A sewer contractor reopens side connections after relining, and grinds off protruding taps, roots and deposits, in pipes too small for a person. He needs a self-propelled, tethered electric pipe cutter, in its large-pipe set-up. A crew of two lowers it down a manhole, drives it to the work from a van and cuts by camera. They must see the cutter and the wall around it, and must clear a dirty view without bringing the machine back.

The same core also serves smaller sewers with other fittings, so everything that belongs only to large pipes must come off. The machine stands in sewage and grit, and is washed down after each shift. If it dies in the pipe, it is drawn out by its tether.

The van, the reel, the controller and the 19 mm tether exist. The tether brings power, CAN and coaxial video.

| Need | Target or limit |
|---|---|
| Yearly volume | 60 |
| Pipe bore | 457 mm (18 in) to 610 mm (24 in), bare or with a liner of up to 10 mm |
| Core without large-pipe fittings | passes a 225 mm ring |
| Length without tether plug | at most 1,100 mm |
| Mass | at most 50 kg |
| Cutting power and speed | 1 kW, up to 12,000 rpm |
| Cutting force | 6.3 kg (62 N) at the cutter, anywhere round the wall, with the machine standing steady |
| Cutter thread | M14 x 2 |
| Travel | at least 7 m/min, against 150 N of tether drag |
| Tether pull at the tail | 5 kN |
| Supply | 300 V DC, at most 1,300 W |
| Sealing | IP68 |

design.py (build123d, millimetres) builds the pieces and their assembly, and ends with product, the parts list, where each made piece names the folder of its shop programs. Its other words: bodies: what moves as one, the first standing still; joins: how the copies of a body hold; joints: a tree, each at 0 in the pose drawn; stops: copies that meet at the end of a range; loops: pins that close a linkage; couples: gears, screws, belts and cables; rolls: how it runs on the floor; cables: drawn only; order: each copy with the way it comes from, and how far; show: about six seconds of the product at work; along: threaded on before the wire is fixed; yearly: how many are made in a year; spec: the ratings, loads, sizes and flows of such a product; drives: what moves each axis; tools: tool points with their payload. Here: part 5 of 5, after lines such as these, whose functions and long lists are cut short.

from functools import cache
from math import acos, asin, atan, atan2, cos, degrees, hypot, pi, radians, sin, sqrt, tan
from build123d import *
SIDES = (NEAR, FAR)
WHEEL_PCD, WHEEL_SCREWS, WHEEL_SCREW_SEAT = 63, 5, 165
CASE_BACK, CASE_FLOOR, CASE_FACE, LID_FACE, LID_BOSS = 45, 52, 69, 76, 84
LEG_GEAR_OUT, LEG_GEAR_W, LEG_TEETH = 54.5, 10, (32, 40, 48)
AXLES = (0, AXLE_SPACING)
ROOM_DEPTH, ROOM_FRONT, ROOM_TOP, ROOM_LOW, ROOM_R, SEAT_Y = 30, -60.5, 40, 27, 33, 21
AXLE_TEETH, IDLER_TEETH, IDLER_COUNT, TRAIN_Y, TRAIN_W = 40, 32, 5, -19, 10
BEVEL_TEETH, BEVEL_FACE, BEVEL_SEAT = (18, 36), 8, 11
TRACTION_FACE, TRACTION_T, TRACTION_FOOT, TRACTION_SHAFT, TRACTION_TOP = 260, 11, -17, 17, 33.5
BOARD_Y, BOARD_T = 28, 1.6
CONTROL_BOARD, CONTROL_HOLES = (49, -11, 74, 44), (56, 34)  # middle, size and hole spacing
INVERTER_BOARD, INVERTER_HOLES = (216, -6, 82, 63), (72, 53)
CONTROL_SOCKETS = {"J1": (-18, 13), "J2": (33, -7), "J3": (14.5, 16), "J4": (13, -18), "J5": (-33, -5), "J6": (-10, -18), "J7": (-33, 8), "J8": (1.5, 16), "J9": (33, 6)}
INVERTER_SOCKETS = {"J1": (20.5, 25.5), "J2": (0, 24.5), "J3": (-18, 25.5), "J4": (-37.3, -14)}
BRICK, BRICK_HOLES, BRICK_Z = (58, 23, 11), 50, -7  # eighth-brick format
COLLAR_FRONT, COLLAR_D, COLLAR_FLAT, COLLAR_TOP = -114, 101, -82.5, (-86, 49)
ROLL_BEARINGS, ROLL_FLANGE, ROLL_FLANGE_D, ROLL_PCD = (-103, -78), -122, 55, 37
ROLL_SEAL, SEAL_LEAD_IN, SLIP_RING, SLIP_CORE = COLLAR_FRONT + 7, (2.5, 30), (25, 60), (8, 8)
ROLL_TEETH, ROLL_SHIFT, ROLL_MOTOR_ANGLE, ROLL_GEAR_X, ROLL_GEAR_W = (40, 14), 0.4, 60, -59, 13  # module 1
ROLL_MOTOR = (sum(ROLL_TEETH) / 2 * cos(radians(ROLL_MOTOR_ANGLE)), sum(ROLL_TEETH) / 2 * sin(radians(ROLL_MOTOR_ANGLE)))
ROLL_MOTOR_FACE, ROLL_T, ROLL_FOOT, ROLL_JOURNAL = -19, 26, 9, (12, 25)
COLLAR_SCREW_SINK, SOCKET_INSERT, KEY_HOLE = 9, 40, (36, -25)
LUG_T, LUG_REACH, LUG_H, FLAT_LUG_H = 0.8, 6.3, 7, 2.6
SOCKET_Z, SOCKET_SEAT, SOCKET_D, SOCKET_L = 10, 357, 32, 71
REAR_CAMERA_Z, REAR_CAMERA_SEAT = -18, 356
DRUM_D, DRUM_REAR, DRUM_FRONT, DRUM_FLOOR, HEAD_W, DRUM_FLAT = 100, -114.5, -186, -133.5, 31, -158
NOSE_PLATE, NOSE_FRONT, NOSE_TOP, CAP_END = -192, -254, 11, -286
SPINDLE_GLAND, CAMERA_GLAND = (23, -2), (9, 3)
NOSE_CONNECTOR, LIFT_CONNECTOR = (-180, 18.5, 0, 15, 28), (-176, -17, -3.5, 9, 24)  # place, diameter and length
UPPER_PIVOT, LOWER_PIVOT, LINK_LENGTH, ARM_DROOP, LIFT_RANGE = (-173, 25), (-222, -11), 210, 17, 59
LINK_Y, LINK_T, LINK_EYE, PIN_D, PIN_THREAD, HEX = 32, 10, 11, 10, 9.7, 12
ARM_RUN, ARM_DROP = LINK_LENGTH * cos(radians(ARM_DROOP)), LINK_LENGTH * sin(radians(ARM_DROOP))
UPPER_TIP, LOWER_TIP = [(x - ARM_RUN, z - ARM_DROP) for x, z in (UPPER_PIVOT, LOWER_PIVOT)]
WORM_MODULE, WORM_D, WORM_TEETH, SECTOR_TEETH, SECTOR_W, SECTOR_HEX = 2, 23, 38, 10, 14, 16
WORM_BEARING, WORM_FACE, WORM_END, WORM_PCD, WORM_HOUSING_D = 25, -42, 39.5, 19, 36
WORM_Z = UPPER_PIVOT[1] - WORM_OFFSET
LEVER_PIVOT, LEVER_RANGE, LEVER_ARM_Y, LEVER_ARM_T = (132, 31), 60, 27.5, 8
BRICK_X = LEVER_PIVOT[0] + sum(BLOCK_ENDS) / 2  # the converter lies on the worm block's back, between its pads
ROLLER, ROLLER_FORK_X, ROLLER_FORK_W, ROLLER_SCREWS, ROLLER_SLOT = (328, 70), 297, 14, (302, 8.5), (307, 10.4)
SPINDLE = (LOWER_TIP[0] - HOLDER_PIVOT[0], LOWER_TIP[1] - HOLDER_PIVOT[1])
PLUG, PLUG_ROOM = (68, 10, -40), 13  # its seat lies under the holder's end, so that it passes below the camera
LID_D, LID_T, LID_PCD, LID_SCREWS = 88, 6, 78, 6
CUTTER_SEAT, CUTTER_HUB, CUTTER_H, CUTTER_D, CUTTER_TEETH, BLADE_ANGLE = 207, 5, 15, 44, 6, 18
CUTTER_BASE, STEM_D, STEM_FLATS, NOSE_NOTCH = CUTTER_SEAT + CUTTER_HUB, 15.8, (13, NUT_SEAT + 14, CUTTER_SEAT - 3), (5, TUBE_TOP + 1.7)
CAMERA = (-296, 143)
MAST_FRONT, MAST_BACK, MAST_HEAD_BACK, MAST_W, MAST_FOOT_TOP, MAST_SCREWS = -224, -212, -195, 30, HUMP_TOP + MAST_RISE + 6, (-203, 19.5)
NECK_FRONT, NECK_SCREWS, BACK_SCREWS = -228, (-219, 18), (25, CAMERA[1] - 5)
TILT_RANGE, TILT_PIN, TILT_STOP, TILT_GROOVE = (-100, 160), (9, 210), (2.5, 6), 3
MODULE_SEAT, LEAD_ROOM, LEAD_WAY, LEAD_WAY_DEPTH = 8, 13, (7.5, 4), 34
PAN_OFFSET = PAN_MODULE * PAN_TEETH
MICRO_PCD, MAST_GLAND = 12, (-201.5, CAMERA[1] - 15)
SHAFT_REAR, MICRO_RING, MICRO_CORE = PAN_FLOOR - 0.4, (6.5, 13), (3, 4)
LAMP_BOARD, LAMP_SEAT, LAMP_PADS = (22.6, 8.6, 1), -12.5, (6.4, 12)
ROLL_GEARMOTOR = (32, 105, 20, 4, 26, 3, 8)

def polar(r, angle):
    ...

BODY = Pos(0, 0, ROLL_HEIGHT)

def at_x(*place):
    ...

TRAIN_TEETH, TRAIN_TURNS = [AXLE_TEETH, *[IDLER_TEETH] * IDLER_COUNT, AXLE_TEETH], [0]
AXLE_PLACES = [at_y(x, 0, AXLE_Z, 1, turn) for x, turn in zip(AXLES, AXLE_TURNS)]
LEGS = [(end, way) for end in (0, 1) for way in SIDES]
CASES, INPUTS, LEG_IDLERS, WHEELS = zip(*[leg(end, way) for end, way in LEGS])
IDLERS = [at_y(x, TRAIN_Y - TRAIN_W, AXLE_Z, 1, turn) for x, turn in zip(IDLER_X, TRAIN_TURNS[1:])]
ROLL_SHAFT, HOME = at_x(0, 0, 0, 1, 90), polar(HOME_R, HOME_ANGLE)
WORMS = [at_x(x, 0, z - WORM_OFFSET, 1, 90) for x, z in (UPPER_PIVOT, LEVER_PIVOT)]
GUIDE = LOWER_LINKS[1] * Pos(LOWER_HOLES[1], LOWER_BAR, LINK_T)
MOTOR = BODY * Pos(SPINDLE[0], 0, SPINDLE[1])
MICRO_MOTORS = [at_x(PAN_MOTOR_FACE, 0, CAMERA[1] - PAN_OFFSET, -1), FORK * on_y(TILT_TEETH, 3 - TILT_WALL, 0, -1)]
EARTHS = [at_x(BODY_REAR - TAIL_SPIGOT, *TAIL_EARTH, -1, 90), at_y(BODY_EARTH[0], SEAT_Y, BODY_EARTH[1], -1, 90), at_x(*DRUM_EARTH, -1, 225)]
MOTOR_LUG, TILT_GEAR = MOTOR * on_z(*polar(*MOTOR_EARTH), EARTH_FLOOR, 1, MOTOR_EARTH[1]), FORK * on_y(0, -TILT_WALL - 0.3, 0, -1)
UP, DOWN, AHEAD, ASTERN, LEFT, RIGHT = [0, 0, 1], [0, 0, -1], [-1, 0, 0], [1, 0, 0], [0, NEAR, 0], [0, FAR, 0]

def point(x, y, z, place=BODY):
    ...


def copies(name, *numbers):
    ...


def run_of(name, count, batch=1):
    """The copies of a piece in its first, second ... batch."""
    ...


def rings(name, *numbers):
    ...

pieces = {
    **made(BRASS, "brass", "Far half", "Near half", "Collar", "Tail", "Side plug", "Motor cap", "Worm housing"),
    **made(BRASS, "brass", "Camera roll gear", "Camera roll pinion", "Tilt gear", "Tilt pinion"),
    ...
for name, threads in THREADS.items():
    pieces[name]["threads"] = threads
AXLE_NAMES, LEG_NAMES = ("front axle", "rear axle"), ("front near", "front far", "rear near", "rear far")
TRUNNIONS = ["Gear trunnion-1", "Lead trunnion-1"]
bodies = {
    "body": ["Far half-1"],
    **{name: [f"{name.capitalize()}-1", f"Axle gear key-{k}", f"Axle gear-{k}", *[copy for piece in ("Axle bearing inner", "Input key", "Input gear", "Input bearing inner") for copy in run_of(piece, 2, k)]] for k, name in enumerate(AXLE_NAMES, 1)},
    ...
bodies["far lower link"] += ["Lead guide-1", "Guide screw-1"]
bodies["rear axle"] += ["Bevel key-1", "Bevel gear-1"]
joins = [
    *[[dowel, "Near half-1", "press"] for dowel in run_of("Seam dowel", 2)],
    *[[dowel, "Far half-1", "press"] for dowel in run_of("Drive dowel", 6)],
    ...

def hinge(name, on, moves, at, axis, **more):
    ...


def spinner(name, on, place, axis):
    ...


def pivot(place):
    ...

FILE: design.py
joints = [
    *[spinner(name, "body", place, RIGHT) for name, place in zip(AXLE_NAMES, AXLE_PLACES)],
    spinner("travel motor", "body", AXLE_PLACES[1], ASTERN),
    *[spinner(f"idler {k}", "body", place, RIGHT) for k, place in enumerate(IDLERS, 1)],
    *[spinner(f"{name} idler", "body", place * Pos(0, 0, CASE_FLOOR), RIGHT) for name, place in zip(LEG_NAMES, LEG_IDLERS)],
    *[spinner(f"{name} wheel", "body", place * Pos(0, 0, CASE_FACE), RIGHT) for name, place in zip(LEG_NAMES, WHEELS)],
    hinge("head roll", "body", "head", point(COLLAR_FRONT, 0, 0), ASTERN),
    spinner("roll motor", "body", at_x(ROLL_MOTOR_FACE, *ROLL_MOTOR), ASTERN),
    hinge("arm lift", "head", "upper links", pivot(UPPER_PIVOT), RIGHT, range=[0, LIFT_RANGE]),  # above 45 degrees the links straddle the camera: the controller lifts so far only while the camera's absolute encoder reads level, and then keeps it from rolling; with the mast's riser out it lifts to 30 degrees at most
    spinner("lift worm", "head", WORMS[0], ASTERN),
    hinge("tool tilt", "upper links", "holder", pivot(UPPER_TIP), RIGHT, range=[-LIFT_RANGE, 0]),
    *[hinge(f"{name} lower link", "head", f"{name} lower link", pivot(LOWER_PIVOT), RIGHT, range=[0, LIFT_RANGE]) for name in ("near", "far")],
    spinner("spindle", "holder", MOTOR, UP),
    hinge("stabiliser", "body", "stabiliser", pivot(LEVER_PIVOT), LEFT, range=[0, LEVER_RANGE]),
    spinner("stabiliser worm", "body", WORMS[1], ASTERN),
    hinge("roller", "stabiliser", "roller", pivot(ROLLER), RIGHT),
    hinge("camera roll", "head", "fork", point(NECK_FRONT, 0, CAMERA[1]), ASTERN),
    spinner("camera roll motor", "head", MICRO_MOTORS[0], ASTERN),
    hinge("camera tilt", "fork", "camera", pivot(CAMERA), RIGHT, range=list(TILT_RANGE)),
    spinner("camera tilt motor", "fork", MICRO_MOTORS[1], RIGHT),
]


def mesh(follows, drive, ratio, *between):
    return {"follows": follows, "drive": drive, "ratio": ratio, "between": list(between)}


TRAIN = [("front axle", "Axle gear-1"), *[(f"idler {k}", f"Idler-{k}") for k in range(1, IDLER_COUNT + 1)], ("rear axle", "Axle gear-2")]
couples = [
    mesh("travel motor", "rear axle", BEVEL_TEETH[1] / BEVEL_TEETH[0], "Bevel pinion-1", "Bevel gear-1"),
    *[mesh(TRAIN[k][0], TRAIN[k + 1][0], -TRAIN_TEETH[k + 1] / TRAIN_TEETH[k], TRAIN[k][1], TRAIN[k + 1][1]) for k in range(IDLER_COUNT, -1, -1)],
    *[mesh(f"{name} idler", AXLE_NAMES[LEGS[k - 1][0]], -LEG_TEETH[0] / LEG_TEETH[1], f"Extension idler-{k}", f"Input gear-{k}") for k, name in enumerate(LEG_NAMES, 1)],
    *[mesh(f"{name} wheel", f"{name} idler", -LEG_TEETH[1] / LEG_TEETH[2], f"Output gear-{k}", f"Extension idler-{k}") for k, name in enumerate(LEG_NAMES, 1)],
    mesh("roll motor", "head roll", -ROLL_TEETH[0] / ROLL_TEETH[1], "Roll pinion-1", "Roll gear-1"),
    mesh("lift worm", "arm lift", WORM_TEETH, "Worm-1", "Sector-1"),
    mesh("stabiliser worm", "stabiliser", -WORM_TEETH, "Worm-2", "Sector-2"),
    mesh("camera roll motor", "camera roll", -1, "Camera roll pinion-1", "Camera roll gear-1"),
    mesh("camera tilt motor", "camera tilt", -1, "Tilt pinion-1", "Tilt gear-1"),
]


def put(what, way=None, travel=60):
    step = {"put": [what] if isinstance(what, str) else what}
    return {**step, "from": way, "travel": travel} if way else step


def group(name, *steps):
    return {"group": name, "steps": list(steps)}


def out(way):
    return [0, way, 0]


def radial(place, u=1, v=0):
    """A direction across the z of a place."""
    return [round(a - b, 4) for a, b in zip(point(100 * u, 100 * v, 0, place), point(0, 0, 0, place))]


def worm_steps(k, housing):
    return [
        put(housing), put([f"Worm motor-{k}", f"Worm motor shaft-{k}"], AHEAD, 30), put(run_of("Worm motor screw", 4, k), ASTERN, 100),
        put(rings("Worm", 2 * k - 1), ASTERN, 90), put(f"Worm-{k}", ASTERN, 90), put(rings("Worm", 2 * k), ASTERN, 30), put(f"Bearing plug-{k}", ASTERN, 20), put(f"Sector-{k}", UP, 20),
    ]


def shaft_steps(k, shaft):
    return [put(shaft), put(f"Pivot O-ring-{2 * k - 1}", LEFT, 30), put(f"Pivot O-ring-{2 * k}", RIGHT, 30)]


def leg_groups(k):
    outward, inward = out(LEGS[k - 1][1]), out(-LEGS[k - 1][1])
    return [
        group(f"extension idler {k}", put(f"Extension idler-{k}"), put(rings("Extension", k), outward, 20)),
        # The input bearing is pressed on by its inner ring while the gear lies on the anvil. The lid is warmed to 100 C, so that the outer ring drops in with no force through the balls
        group(f"input gear {k}", put(f"Input gear-{k}"), put(rings("Input", k), outward, 20)),
        group(f"lid {k}", put(f"Extension lid-{k}"), put(rings("Wheel", k), inward, 20), put(f"@input gear {k}", inward, 20)),
        group(f"wheel shaft {k}", put(f"Wheel shaft-{k}"), put(f"Output key-{k}", radial(WHEELS[k - 1]), 10), put(f"Output gear-{k}", outward)),
        group(
            f"extension {k}", put(f"Extension case-{k}"), put([f"Extension pin-{k}", *run_of("Extension dowel", 2, k)], outward, 30), put(rings("Tail", k), outward, 50), put(f"@wheel shaft {k}", outward, 50),
            put(f"@extension idler {k}", outward, 30), put(f"Extension O-ring-{k}", outward, 10), put(f"@lid {k}", outward), put(run_of("Extension screw", 4, k), inward, 40),
            put(f"Wheel seal-{k}", outward, 40), put(f"Adapter key-{k}", radial(WHEELS[k - 1]), 10), put(f"Wheel adapter-{k}", outward, 30),
            put(f"Adapter washer-{k}", outward, 20), put(f"Adapter screw-{k}", outward, 30),
        ),
        group(f"wheel {k}", put(f"Hub-{k}"), put(f"Tyre-{k}", inward, 70)),
    ]


order = [
    put("Far half-1"), put(rings("Axle", 2, 4), LEFT, 50), put("Lever bush-2", RIGHT, 40), put(run_of("Drive dowel", 6), LEFT, 40), put("Thermal pad-1", LEFT, 40),
    put(["Control board-1", "Inverter board-1"], LEFT, 40), put(run_of("Board screw", 8), LEFT, 40),
    put("Front axle-1", LEFT, 100),
    group("rear axle", put("Rear axle-1"), put("Bevel key-1", radial(AXLE_PLACES[1]), 10), put("Bevel gear-1", RIGHT, 70)), put("@rear axle", LEFT, 100),
    group("bevel pinion", put("Bevel pinion-1"), put(rings("Pinion", 1), AHEAD, 15)), group("pinion yoke", put("Pinion yoke-1"), put("Travel needle bearing-1", AHEAD, 25)),
    group(
        "travel drive", put("Travel bracket-1"), put(run_of("Yoke dowel", 2), ASTERN, 15), put(["Travel motor-1", "Travel motor shaft-1"], AHEAD, 30), put(run_of("Travel motor screw", 4), ASTERN, 30),
        put("@bevel pinion", ASTERN, 25), put("@pinion yoke", ASTERN, 25), put(run_of("Yoke screw", 2), ASTERN, 30),
    ),
    put("@travel drive", LEFT, 100), put(run_of("Travel bracket screw", 2), LEFT),
    group(
        "roll drive", put("Roll bracket-1"), put("Roll needle bearing-1", AHEAD, 15), put("Roll needle bearing-2", ASTERN, 20), put("Home switch-1", ASTERN, 30),
        put(["Roll motor-1", "Roll motor shaft-1"], ASTERN, 30), put(run_of("Roll motor screw", 4), AHEAD, 35), put("Roll pinion-1", AHEAD, 30),
    ),
    put("@roll drive", LEFT, 80), put(run_of("Roll bracket screw", 4), LEFT),
    # The collar is screwed to the far half alone, and the tail hangs on it by two slack screws. Every lead is plugged in while the body lies open, and none goes to the near half
    group(
        "tail", put("Tail-1"), put("Tether socket-1", ASTERN, 30), put("Socket insert-1", ASTERN, 40), put(["Rear camera-1", *run_of("Eye bolt", 2)], ASTERN, 90), put("Tail O-ring-1", AHEAD, 10),
        put("Earth lug-1", AHEAD, 10), put("Earth screw-1", AHEAD, 15),
        *[step for k, way in enumerate(SIDES, 1) for step in (put(f"Tail plate-{k}", out(way), 10), put(run_of("Tail plate screw", 2, k), out(way), 10))],
    ),
    put("@tail", ASTERN, 20), put(run_of("Tail screw", 2, 2), ASTERN, 100),
    group(
        "collar", put("Collar-1"), put(rings("Roll", 1), AHEAD, 30), put(rings("Roll", 2), ASTERN, 30), put("Roll seal-1", AHEAD, 15), put("Roll shaft-1", AHEAD, 80),
        put("Lock nut-1", ASTERN, 30), put("Roll key-1", UP, 15), put("Roll gear-1", ASTERN, 20), put("Home magnet-1", ASTERN, 10),
        put(["Slip ring-1", "Slip ring core-1"], AHEAD, 80), put("Lead tube-1", ASTERN, 50), put(run_of("Drum dowel", 2), AHEAD, 15), put("Flange O-ring-1", AHEAD, 15), put("Collar O-ring-1", ASTERN, 45), put("Fill valve-1", LEFT, 20),
    ),
    put("@collar", AHEAD), put(run_of("Collar screw", 4), AHEAD), put("Earth lug-2", LEFT, 30), put("Earth screw-2", LEFT, 30),
    group("stabiliser drive", *worm_steps(2, "Worm block-1"), put("Converter-1", RIGHT, 20), put(run_of("Converter screw", 2), RIGHT, 20)), put("@stabiliser drive", LEFT), put(run_of("Block screw", 2), LEFT),
    group("lever shaft", *shaft_steps(2, "Lever shaft-1")), put("@lever shaft", LEFT),
    *[put(f"Axle gear key-{k}", radial(place), 6) for k, place in enumerate(AXLE_PLACES, 1)], put("Gear guard-1", LEFT, 70), put(run_of("Guard screw", 2), LEFT, 15), put(run_of("Axle gear", 2), LEFT, 70),
    *[group(f"idler {k}", put(f"Idler-{k}"), put(rings("Idler", k), RIGHT, 20)) for k in range(1, IDLER_COUNT + 1)],
    group(
        "near half", put("Near half-1"), put(rings("Axle", 1, 3), RIGHT, 50), put("Lever bush-1", LEFT, 40), put(run_of("Idler pin", IDLER_COUNT), RIGHT, 40),
        *[put(f"@idler {k}", RIGHT, 40) for k in range(1, IDLER_COUNT + 1)], put(run_of("Seam dowel", 2), RIGHT, 15), put(["Upper cord-1", "Lower cord-1"], RIGHT, 10), put(run_of("Side plug", 2), LEFT, 15),
    ),
    put("@near half", LEFT, 90), put(run_of("Seam screw", 8), RIGHT), put(run_of("Tail screw", 2), ASTERN, 100),
    put(copies("Axle seal", 1, 3), LEFT, 40), put(copies("Axle seal", 2, 4), RIGHT, 40),
    *[step for k, way in enumerate(SIDES, 1) for step in (put(f"Loop anchor-{k}", out(way), 20), put(run_of("Anchor screw", 2, k), out(way), 25))],
    put("Lowering loop-1", UP, 130), put(run_of("Stop sleeve", 2), DOWN, 15),
    # The lift's shaft is pressed through the sector while the drum is open. No lead ends on the nose: with its glands slack it slides along the spindle's and the camera's leads
    put("Drum-1", AHEAD, 20), put(run_of("Drum screw", 4), AHEAD, 80), put("Drum earth lug-1", AHEAD, 70), put("Earth screw-3", AHEAD, 70), put("Sector guard-1", AHEAD), put("Lift bush-2", RIGHT),
    group("lift drive", *worm_steps(1, "Worm housing-1")), put("@lift drive", AHEAD), put("Housing screw-1", DOWN, 15),
    group("lift shaft", *shaft_steps(1, "Lift shaft-1")), put("@lift shaft", LEFT, 100), put("Lift bush-1", LEFT),
    put(["Nose connector-1", "Lift connector-1"], AHEAD, 40), put("Nose O-ring-1", AHEAD, 110),
    group("nose", put("Nose-1"), put("Lift stop-1", LEFT), put("Motor cap-1", AHEAD, 45), put(run_of("Gland", 2), AHEAD, 20)),
    put("@nose", AHEAD, 110), put(run_of("Nose screw", 2), AHEAD, 110), put(run_of("Nose plate screw", 2), AHEAD, 20),
    group("rotor", put("Rotor shaft-1"), put("Rotor-1", UP, 70), put(rings("Lower motor", 1), DOWN, 15), put(rings("Upper motor", 1), UP, 30)),
    group("motor lid", put("Motor lid-1"), put("Lid O-ring-1", DOWN, 10), put("Foot O-ring-1", UP, 10)),
    group("cutter", put("Cutter-1"), put(run_of("Cutter tip", CUTTER_TEETH), UP, 20), put([*run_of("Face tip", 2), "Cutter blade-1"], UP, 10)),
    group("spindle shaft", put("Spindle shaft-1"), put(rings("Spindle", 1), DOWN, 20)),
    group(
        "spindle extension", put("Spindle foot-1"), put("Spindle tube-1", UP, 20), put("@spindle shaft", DOWN, 230), put(rings("Spindle", 2), UP, 70), put(rings("Spindle", 3), UP, 70),
        put("Spindle nose-1", UP), put("Spindle seal-1", UP), put("Spindle nut-1", UP), put("@cutter", UP, 25),
    ),
    group(
        "cutting motor", put("Motor housing-1"), put(run_of("Cheek dowel", 2), LEFT, 15), put(run_of("Cheek dowel", 2, 2), RIGHT, 15), put("Motor earth lug-1", UP), put("Motor earth screw-1", UP),
        put("Stator-1", UP), put("Wave washer-1", UP, 70), put("@rotor", UP, 70), put("@motor lid", UP, 35), put(run_of("Lid screw", LID_SCREWS), UP, 25),
        put("@spindle extension", UP, 25), put(run_of("Foot screw", 4), UP, 30), put(["Motor plug-1", "Plug ferrule-1"], ASTERN, 15),
        put("Near cheek-1", LEFT, 30), put("Far cheek-1", RIGHT, 30), put(run_of("Cheek screw", 2), LEFT, 25), put(run_of("Cheek screw", 2, 2), RIGHT, 25),
    ),

    *[step for k, way in enumerate(SIDES, 1) for step in (
        group(f"upper link {k}", put(f"Upper link-{k}"), put(f"Link bush-{k + 2}", out(-way), 20)), put(f"@upper link {k}", out(way), 20),
        put(f"Pivot washer-{k}", out(way), 10), put(f"Pivot screw-{k}", out(way), 20),
        group(f"lower link {k}", put(f"Lower link-{k}"), put(copies("Link bush", k, k + 4), out(-way), 20)), put(f"@lower link {k}", out(way), 20), put(f"Pivot pin-{k}", out(way), 30),
    )],
    put("@cutting motor", AHEAD, 100), put(copies("Pivot pin", 3, 5), LEFT, 30), put(copies("Pivot pin", 4, 6), RIGHT, 30),
    put("Lead guide-1", DOWN, 40), put("Guide screw-1", RIGHT, 30),
    put("Mast riser-1", UP, 40), put("Mast-1", UP, 40), put(run_of("Mast screw", 2), UP, 35),
    put(["Camera motor-1", "Camera motor shaft-1"], ASTERN, 25), put(run_of("Camera motor screw", 2), AHEAD, 20), put("Camera roll pinion-1", AHEAD, 15), put("Gland-3", RIGHT, 15),
    group("camera head", put("Camera barrel-1"), put("Camera module-1", AHEAD, 40), put("Lamp board-1", AHEAD, 25), put("Baffle-1", AHEAD, 15), put("Camera glass-1", AHEAD, 15)),
    *[group(f"trunnion {k}", put(TRUNNIONS[k - 1]), put(f"Trunnion O-ring-{k}", out(way), 10)) for k, way in enumerate(SIDES, 1)],
    group("tilt gear", put("Tilt gear-1"), put("Tilt stop-1", LEFT, 10)),
    group("neck", put("Neck-1"), put(rings("Neck", 1), ASTERN, 20), put(rings("Neck", 2), ASTERN, 20)),
    group(
        "camera", put("Fork-1"), put("Trunnion bush-1", LEFT, 20), put("Trunnion bush-2", RIGHT, 20), put("@camera head", AHEAD), put("@trunnion 1", LEFT, 25), put("@trunnion 2", RIGHT, 25), put("Trunnion sleeve-1", RIGHT, 25),
        put(["Camera motor-2", "Camera motor shaft-2"], RIGHT, 70), put(run_of("Camera motor screw", 2, 2), LEFT, 20), put("@tilt gear", LEFT, 15), put("Tilt pinion-1", LEFT, 15),
        *[step for k, way in enumerate(SIDES, 1) for step in (put(f"Fork cover-{k}", out(way), 10), put(run_of("Fork cover screw", 2, k), out(way), 15))],
        put("Blanking screw-1", LEFT, 10), put("Blanking screw-2", UP, 10), put("Wiper-1", UP, 15), put("Scraper-1", UP, 15), put("Wiper clamp-1", UP, 15), put(run_of("Wiper screw", 2), UP, 15),
        put("Camera shaft-1", ASTERN, 15), put("Neck O-ring-1", ASTERN, 25), put("@neck", ASTERN, 30), put("Camera roll gear-1", ASTERN, 10), put(["Camera slip ring-1", "Camera slip ring core-1"], ASTERN, 20),
    ),
    put("@camera", AHEAD, 30), put(run_of("Neck screw", 2), UP, 50), put("Mast cover-1", ASTERN, 15), put(run_of("Mast cover screw", 2), ASTERN, 30),
    *[step for k, way in enumerate(SIDES, 1) for step in (put(f"Lever arm-{k}", out(way), 20), put(f"Pivot washer-{k + 2}", out(way), 10), put(f"Pivot screw-{k + 2}", out(way), 20))],
    group("roller", put("Roller-1"), put("Roller bush-1", LEFT, 15), put("Roller tyre-1", LEFT, 10)),
    group("roller fork", put("Roller fork-1"), put("@roller", ASTERN, 30), put("Roller pin-1", LEFT, 35)),
    group("lever plate", put("Lever plate-1"), put("@roller fork", UP, 10), put(run_of("Roller fork screw", 2), UP, 20), put(run_of("Roller cheek screw", 2), DOWN, 20)),
    put("@lever plate", UP, 20), put(run_of("Lever screw", 4), UP, 20),
    *[step for k in range(1, 5) for step in leg_groups(k)],
    *[step for k, way in enumerate(SIDES, 1) for step in (
        group(f"side frame {k}", put(f"Tie bar-{k}"), put(f"@extension {k}", out(way), 10), put(f"@extension {k + 2}", out(way), 10), put(run_of("Tie screw", 2, k) + run_of("Tie screw", 2, k + 2), out(-way), 30)),
        put(copies("Boss O-ring", k, k + 2), out(way), 35), put(f"Input key-{k}", radial(INPUTS[k - 1]), 10), put(f"Input key-{k + 2}", radial(INPUTS[k + 1]), 10), put(f"@side frame {k}", out(way), 50),
    )],
    put("Cross plate-1", AHEAD, 70), put("Cross plate-2", ASTERN, 70), put(run_of("Cross screw", 8) + run_of("Belly screw", 4), DOWN, 35), put(run_of("Stay", 2), DOWN, 20), put(run_of("Stay screw", 8), DOWN, 25),
    *[step for k, (_, way) in enumerate(LEGS, 1) for step in (put(f"@wheel {k}", out(way), 35), put(run_of("Wheel screw", WHEEL_SCREWS, k), out(way), 70))],
]

# Rails
#   300 V DC, 5 A: from the van and its 10 A fuse by the tether, through the tail socket to the inverter's J1; there F1 feeds the bridges and F2 the converter. The stop button in the van opens the tether's contactor, which cuts every drive.
#   The link holds 10 uF, so the socket's pins are under 60 V half a second after unplugging.
#   Earth: from the socket's leading pin to the tail's earth screw, on to the body's, and through the slip ring to the drum's; by the spindle lead to the motor housing's. Their seats are bare metal, and their holes blind.
#   24 V, 8 A: from the converter, fed by the inverter's J3, to the control board's J1. The inverter's J1 is a Molex Mega-Fit and its J3 a Mini-Fit Jr, so their leads can't be swapped; both are rated 600 V.
#   15 V, 11 mA: dropped from 300 V on the inverter, for the gates. 5 V, 1.5 A and 3.3 V, 0.3 A: U1 and U2 of the control board.
# Loads
#   Spindle, 0.2 N m/A, 6.8 A, 13.5 A peak: three half bridges of the inverter, its J2, power lead, slip ring, nose connector, spindle lead. Its Hall sensors and thermistor return in a screen of their own, by the head harness, to filters on the control board.
#   The controller reads the bridges' supply current and holds it to 3.7 A, for 1 kW: 2.7 N m for moments up to 3500 rpm, 1.36 N m up to 7000, 0.8 N m at 12000. While the other drives peak it holds the bridges to less, so that the whole draws at most 4.3 A. It cuts in spells, and the thermistor stops it at 120 C. The inverter shuts off by itself at 15 A, 355 V or 100 C.
#   The control board's J9 switches the bridges, and reads their fault signal and current, through the optocouplers at the inverter's J4.
#   Travel motor, 2.5 A, 4 A peak: own commutation; supply, speed, direction and Hall pulses at the control board's J3, travel lead.
#   Roll motor, 1.3 A, 1.5 A peak, with encoder and brake: bridge U5 and switch Q1, J4, roll lead. Home switch: J7.
#   Stabiliser motor, 0.7 A, 1.15 A peak, with encoder: bridge U6, J5, stabiliser lead. It homes on the deck and braces at reduced current; its stop keeps the lever short of toggle.
#   Lift motor, 0.7 A, 1.15 A peak, with encoder: bridge U7, J6, head harness, slip ring, lift connector, lift lead. It homes where the links close, at reduced current.
#   Camera roll and tilt motors, 0.1 A each, with absolute encoders that turn once with their axes: bridges U8 and U9, J6, head harness, slip ring, nose connector, camera lead, and for the tilt the camera's slip ring.
#   Front camera, 0.16 A, and lamp board, 0.55 A, 5 V: switch Q2, J6, head harness, both slip rings, camera lead. Rear camera, 5 V: J8. CAN and video: J2, data lead, tether.


def lead(d, *through, finish="black rubber"):
    """A point is (x, y, z) on the body that was last named, and may be followed by the lead's direction."""
    points = []
    for entry in through:
        if isinstance(entry, str):
            body = entry
        else:
            points.append([body, point(*entry[:3]), *entry[3:]])
    return {"d": d, "finish": finish, "through": points}


def control(socket, high, up=0):
    """The top of a socket on the control board."""
    x, z = CONTROL_SOCKETS[socket]
    return (CONTROL_BOARD[0] + x, BOARD_Y - BOARD_T - high, CONTROL_BOARD[1] + z + up)


def inverter(socket, high):
    x, z = INVERTER_SOCKETS[socket]
    return (INVERTER_BOARD[0] + x, BOARD_Y - BOARD_T - high, INVERTER_BOARD[1] + z)


def from_fork(x, y, z, *way):
    return (CAMERA[0] + x, y, CAMERA[1] + z, *way)


def behind_fence(y, z):
    """Along the worm block of the stabiliser, forward."""
    return [(LEVER_PIVOT[0] + x, y, z, AHEAD) for x in (WORM_END, WORM_FACE + 12)]


def over_bracket(y, z):
    """Over the rear axle and the travel bracket, forward."""
    return [(x, y, z, AHEAD) for x in (AXLES[1] - 12, TRACTION_FACE)]


def connector_ends(x, y, z, _, length):
    return (x + length, y, z, AHEAD), (x, y, z, AHEAD)


INSERT_BACK, GLAND_END, RING_BACK = SOCKET_SEAT + SOCKET_INSERT, NOSE_FRONT - 11, ROLL_FLANGE + SLIP_RING[1] + SLIP_CORE[1]
PLUG_SEAT, PLUG_Y, PLUG_LEVEL = SPINDLE[0] + PLUG[0], PLUG[1], SPINDLE[1] + PLUG[2]
TAIL_LUG, BODY_LUG, DRUM_LUG, HOUSING_LUG = [tuple((BODY.inverse() * place * Pos(LUG_REACH, 0, high)).position) for place, high in zip((*EARTHS, MOTOR_LUG), (LUG_H, LUG_H, 1.7, 1.7))]
BRICK_IN, BRICK_OUT = [(BRICK_X + way * 17, SEAT_Y + BRICK[2] / 2, BRICK_Z + BRICK[1] / 2) for way in (1, -1)]
EARTH, EYE = "#8cb428 plastic", (BODY.inverse() * GUIDE * Pos(0, 0, LINK_Y)).position
(NOSE_IN, _), (LIFT_IN, LIFT_OUT) = connector_ends(*NOSE_CONNECTOR), connector_ends(*LIFT_CONNECTOR)
cables = [
    # Tether power and data, and the rear camera
    lead(4, "body", (INSERT_BACK, 2.2, SOCKET_Z, AHEAD), (340, 2.2, SOCKET_Z, AHEAD), *over_bracket(-1, 24.5), (245, 3, 23), inverter("J1", 15)),
    lead(3.5, "body", (INSERT_BACK, -2.2, SOCKET_Z, AHEAD), (340, -2.2, SOCKET_Z, AHEAD), *over_bracket(-5.5, 24), (214, -5, 25), (190, 6, 20), (181, 9, 19.5), (176, 11.9, 15), *behind_fence(12, 13.4), (92, 12.4, 12.4), (88.5, 12, 8.5), (86, 11.5, 2), (82, 17, -11), control("J2", 4.5)),
    lead(2, "body", (REAR_CAMERA_SEAT - 10, 0, REAR_CAMERA_Z, AHEAD), (336, 0, REAR_CAMERA_Z, AHEAD), (327, -1.5, -12), (321, -6, 1), (313, -8.5, 15), (302, -9, 22.5), *over_bracket(-9, 23.5), (214, -8, 27), (190, 7, 24), *behind_fence(15, 12.6), (91, 16, 12.6), (87, 17.5, 7), (80, 12, 6), (62, 11, 4.5), control("J8", 4.5)),
    # Earth: tether, tail, body, slip ring, drum; and from the motor's plug to its housing
    lead(1.8, "body", (INSERT_BACK, 0, SOCKET_Z - 3.6, AHEAD), (340, 0, SOCKET_Z - 3.6, AHEAD), (331, -1, 4.5), (326, -5, 2), (326, -10, 0.5), (*TAIL_LUG, ASTERN), finish=EARTH),
    lead(1.8, "body", (*TAIL_LUG, AHEAD), (324, -13, 6), (313, -13, 19), (301, -12.5, 24), (286, -9, 28.5), (272, -3, 29.5), (TRACTION_FACE, 0, 29, AHEAD), (200, 4, 30), (180, 10.5, 29.5), BODY_LUG, finish=EARTH),
    lead(1.8, "body", BODY_LUG, (175, 12, 25), (177, 16, 19), *behind_fence(17, 14.8), (94, 13, 17.5), (89, 0.5, 13.5), (70, -3.5, 13.5), (0, -3.5, 13.5, AHEAD), (-11, -1.5, 9.5), (ROLL_MOTOR_FACE, 0, 2.5, AHEAD), (RING_BACK, 0, 2.5, AHEAD), finish=EARTH),
    lead(1.8, "head", (ROLL_FLANGE, -4, 4, AHEAD), (-129.5, -5.2, 5.6), (-131.7, -6.8, 11), (-131.3, -7.2, 19, UP), (-131.2, -6.5, 25), DRUM_LUG, finish=EARTH),
    lead(1.8, "holder", (PLUG_SEAT - 8, PLUG_Y, PLUG_LEVEL - 2), (PLUG_SEAT - 14, PLUG_Y, PLUG_LEVEL - 5.4, AHEAD), (SPINDLE[0] + 33.5, PLUG_Y, PLUG_LEVEL - 5.4, AHEAD), (SPINDLE[0] + 30.5, PLUG_Y - 0.7, HOUSING_LUG[2]), HOUSING_LUG, finish=EARTH),
    # Between the boards and the converter
    lead(3, "body", inverter("J3", 13), (190, 11, 17.5), (181, 14.5, 14), behind_fence(19.2, 12.6)[0], (161, 19.2, 12.6, AHEAD), (152, 24, 12), (*BRICK_IN, DOWN)),
    lead(3, "body", (*BRICK_OUT, UP), (109, 25.5, 10.5), (100, 24, 11, AHEAD), (90, 23.5, 10.5), (82, 21, 8), (74, 17, 6), (66, 8, -0.5), (50, 4, -1), (35, 7, 0), control("J1", 11)),
    lead(3, "body", inverter("J4", 4.5), (180, 20, -8), (179, 19.5, 4), (176.5, 19.3, 8.3), *behind_fence(19.3, 9), (89, 19, 9), (84, 19, 4), control("J9", 4.5)),
    # Motors in the body, and the home switch's supply, signal and return
    lead(3.5, "body", (186, 0, 11, UP), (184, 6, 16), *behind_fence(15.8, 9.2), (89, 15.8, 9.2), (86.5, 15.5, 4), (80, 15, 1.5), (71, 15, 1), control("J3", 7)),
    lead(3, "body", (24, 0, WORM_Z + 6, AHEAD), (15, 4, -13), (14, 12, -15), control("J5", 6)),
    lead(3, "body", (ROLL_MOTOR_FACE + ROLL_GEARMOTOR[1] - 5, 7.5, 9.7), (80, 8, -1), (75, 16, -9), (67, 16.5, -24), control("J4", 6)),
    *[lead(1, "body", (ROLL_MOTOR_FACE + 6, HOME[0], HOME[1] + up, ASTERN), (0, -12, 12 + up), (15, -10, 7 + up), (22, -3, 3.5 + up), (21, 8, 2.5 + up), (16, 16, up - 2), control("J7", 4.5, up)) for up in (-1.25, 0, 1.25)],
    # Power lead and head harness, to the slip ring
    lead(3.6, "body", (*inverter("J2", 12), LEFT), inverter("J2", 20), (206, 0, 17), (186, 8, 13), (177, 11.8, 9.8), *behind_fence(12, 9.4), (95, 11.8, 9.4), (90, 7.5, 9.7), (85, 1, 8), (50, -4.5, 9), (0, -4.5, 10, AHEAD), (-11, -3.5, 6), (ROLL_MOTOR_FACE, -1.85, 0, AHEAD), (RING_BACK, -1.85, 0, AHEAD)),
    lead(3.6, "body", control("J6", 6), (33, 16, -27), (21, 14, -20), (19, 9, -6), (12, 2, 6), (0, -0.5, 9.5, AHEAD), (-11, 0.8, 5.5), (ROLL_MOTOR_FACE, 1.85, 0, AHEAD), (RING_BACK, 1.85, 0, AHEAD)),
    # From the slip ring, outside the sector's guard, to the connectors and the lift motor
    lead(5, "head", (ROLL_FLANGE, 4.5, -1.5, AHEAD), (DRUM_FLOOR, 7, -2.5), (-139.5, 12.3, -2.5), (-145, 17, -1), NOSE_IN),
    lead(2.4, "head", (ROLL_FLANGE, -5, -2, AHEAD), (DRUM_FLOOR, -8.5, -2.5), (-140, -12, -3), LIFT_IN),
    lead(2.4, "head", LIFT_OUT, (-186, -12.5, -1), (-194, -11.5, 0, AHEAD), (-208, -11, -0.5), (-215, -5, -4.5), (-222, 0, WORM_Z + 14.6, AHEAD), (-238, 0, WORM_Z + 14.6, AHEAD), (-244, 0, WORM_Z + 13.6)),
    # Spindle lead, in one length from the nose connector, with its slack under the motor cap; and the tail from its plug to the stator
    lead(5.8, "head", (NOSE_CONNECTOR[0], 21, -1.5, AHEAD), (-220, *SPINDLE_GLAND, AHEAD), (GLAND_END, *SPINDLE_GLAND, AHEAD), (-282, 23, -10), (-285, 24, -30), (-274, 26, -50), (-267, 19, -69), (-277, 5, -71), (-293, 1, -48), "far lower link", (EYE.X, EYE.Y, EYE.Z, [-ARM_RUN, 0, -ARM_DROP]), "holder", (PLUG_SEAT + 43, PLUG_Y, PLUG_LEVEL, AHEAD), (PLUG_SEAT + 10, PLUG_Y, PLUG_LEVEL, AHEAD)),
    lead(3.8, "holder", (PLUG_SEAT + 10, PLUG_Y, PLUG_LEVEL, AHEAD), (PLUG_SEAT - 2, PLUG_Y, PLUG_LEVEL, AHEAD), (PLUG_SEAT - 14, PLUG_Y, PLUG_LEVEL - 2.5, AHEAD), (SPINDLE[0] + 31, PLUG_Y, PLUG_LEVEL - 2.5, AHEAD)),
    # Camera lead, in one length from the nose connector, under the far links and up the far side of the mast
    lead(4.5, "head", (NOSE_CONNECTOR[0], 15, 2.5, AHEAD), (-208, 11.5, 3, AHEAD), (-222, *CAMERA_GLAND, AHEAD), (GLAND_END, *CAMERA_GLAND, AHEAD), (-287, 10, -1), (-299, 17, -20), (-301, 25, -44), (-301, 39, -56), (-299, 52, -43), (-296, 53, -21), (-286, 53, -6), (-272, 53, 5), (-256, 54, 55), (-242, 55, 103), (-220, 56, 124), (-206, 51, 127.5), (MAST_GLAND[0], MAST_W + 11, MAST_GLAND[1], LEFT), (MAST_GLAND[0], 13, MAST_GLAND[1], LEFT)),
    # The branches in the camera, supply and return for each load; their signal wires are left out
    *[lead(1, "head", (MAST_GLAND[0] + s / 2, 13, MAST_GLAND[1], LEFT), (-199 + s / 2, 8.5, CAMERA[1] - PAN_OFFSET)) for s in SIDES],
    *[lead(1.2, "head", (MAST_GLAND[0] + 0.6 * s, 13, MAST_GLAND[1]), (-199 + 0.6 * s, 11, CAMERA[1] - 5), (-197, 4, CAMERA[1] + 2 + 0.6 * s), (SHAFT_REAR + MICRO_CORE[1], 0, CAMERA[1] + 0.6 * s, AHEAD)) for s in SIDES],
    *[lead(1.2, "fork", (SHAFT_REAR - MICRO_RING[1], 0, CAMERA[1] + 0.6 * s, AHEAD), from_fork(42, 0, 0.6 * s, AHEAD)) for s in SIDES],
    *[lead(0.8, "fork", from_fork(42, 0, 0.6 * s, AHEAD), from_fork(36, -4, 0.6 * s), from_fork(35, -9.3, 0.6 * s, LEFT)) for s in SIDES],
    # Four wires pass the trunnion: supply and video to the camera's back, supply and switched return to the lamp board
    *[lead(0.7, "fork", from_fork(42, 0, 0.6 * s, AHEAD), from_fork(35, 10, 0.4 * s, RIGHT), from_fork(28, 26.5, 0.4 * s, AHEAD), from_fork(5, 27, 0.4 * s, AHEAD), "camera", from_fork(0.4, 22, 0.4 * s, LEFT), from_fork(0.4, 11, 0.4 * s, LEFT), from_fork(3, 8.5, 0.4 * s, ASTERN), from_fork(9, 8.3, 0.4 * s), from_fork(11.5, 5, 0.4 * s, LEFT), from_fork(MODULE_SEAT, 2, 0.4 * s, AHEAD)) for s in SIDES],
    *[lead(0.7, "fork", from_fork(42, 0, 0.6 * s, AHEAD), from_fork(35, 10, 1.2 * s, RIGHT), from_fork(28, 26.5, 1.2 * s, AHEAD), from_fork(5, 27, 1.2 * s, AHEAD), "camera", from_fork(-0.4, 22, 0.4 * s, LEFT), from_fork(-0.4, 11, 0.4 * s, LEFT), from_fork(-3, 8.5, 0.4 * s, AHEAD), from_fork(LAMP_SEAT, *polar(LAMP_PADS[0], s * LAMP_PADS[1]), AHEAD)) for s in SIDES],
]

product = {
    "name": "Self-propelled pipe cutter",
    "yearly": 60,
    "pieces": pieces,
    "bodies": bodies,
    "joins": joins,
    "joints": joints,
    "loops": [{"between": [f"{name} lower link", "holder"], "at": pivot(LOWER_TIP), "axis": RIGHT} for name in ("near", "far")],
    "stops": [
        {"joint": "arm lift", "at": LIFT_RANGE, "between": ["Sector-1", "Lift stop-1"]},
        {"joint": "stabiliser", "at": LEVER_RANGE, "between": ["Sector-2", "Far half-1"]},
        *[{"joint": "camera tilt", "at": end, "between": ["Tilt stop-1", "Fork-1"]} for end in TILT_RANGE],
    ],
    "couples": couples,
    "rolls": {"along": AHEAD, "wheels": [[f"{name} wheel", f"Tyre-{k}"] for k, name in enumerate(LEG_NAMES, 1)], "driven_by": "rear near wheel"},
    "drives": [
        {"joint": "rear axle", "by": ["Travel motor-1", "Travel motor shaft-1"], "rated": 16, "peak": 24, "speed": 156, "brake": False},
        {"joint": "head roll", "by": ["Roll motor-1", "Roll motor shaft-1"], "rated": 33, "peak": 38, "speed": 24, "brake": True},
        # Lift and stabiliser have no brake: their worms lock themselves
        {"joint": "arm lift", "by": ["Worm motor-1", "Worm motor shaft-1"], "rated": 42, "peak": 70, "speed": 4, "brake": True},
        {"joint": "stabiliser", "by": ["Worm motor-2", "Worm motor shaft-2"], "rated": 42, "peak": 70, "speed": 4, "brake": True},
        {"joint": "spindle", "by": ["Stator-1", "Rotor-1"], "rated": 1.36, "peak": 2.7, "speed": 72000, "brake": False},
        {"joint": "camera roll", "by": ["Camera motor-1", "Camera motor shaft-1"], "rated": 0.18, "peak": 0.28, "speed": 45, "brake": False},
        {"joint": "camera tilt", "by": ["Camera motor-2", "Camera motor shaft-2"], "rated": 0.18, "peak": 0.28, "speed": 45, "brake": False},
    ],
    # The arm's load is the cutting force: the spindle's 1.36 N m at the cutter's radius
    "tools": [{"on": "Cutter-1", "at": point(0, 0, CUTTER_BASE + CUTTER_H, MOTOR), "payload_kg": 6.3}],
    "cables": cables,
    "order": order,
    "show": [
        {"move": {"rear axle": -220, "camera tilt": 160}, "seconds": 1.4},
        {"move": {"stabiliser": 55, "camera tilt": 25}, "seconds": 0.9},
        {"move": {"head roll": 55, "camera roll": -55}, "seconds": 1},
        {"move": {"arm lift": 42, "spindle": 1080, "camera tilt": 50}, "seconds": 1.3},
        {"move": {"head roll": 20, "camera roll": -20, "spindle": 2520, "rear axle": -260}, "seconds": 1.2, "steady": True},
        {"move": {"arm lift": 0, "head roll": 0, "camera roll": 0, "camera tilt": 0, "stabiliser": 0, "spindle": 2880}, "seconds": 1.2},
    ],
    "spec": {"size": [940, None, None], "grams": 38200, "volts": 300, "watts": 1300, "ip": 68},
}
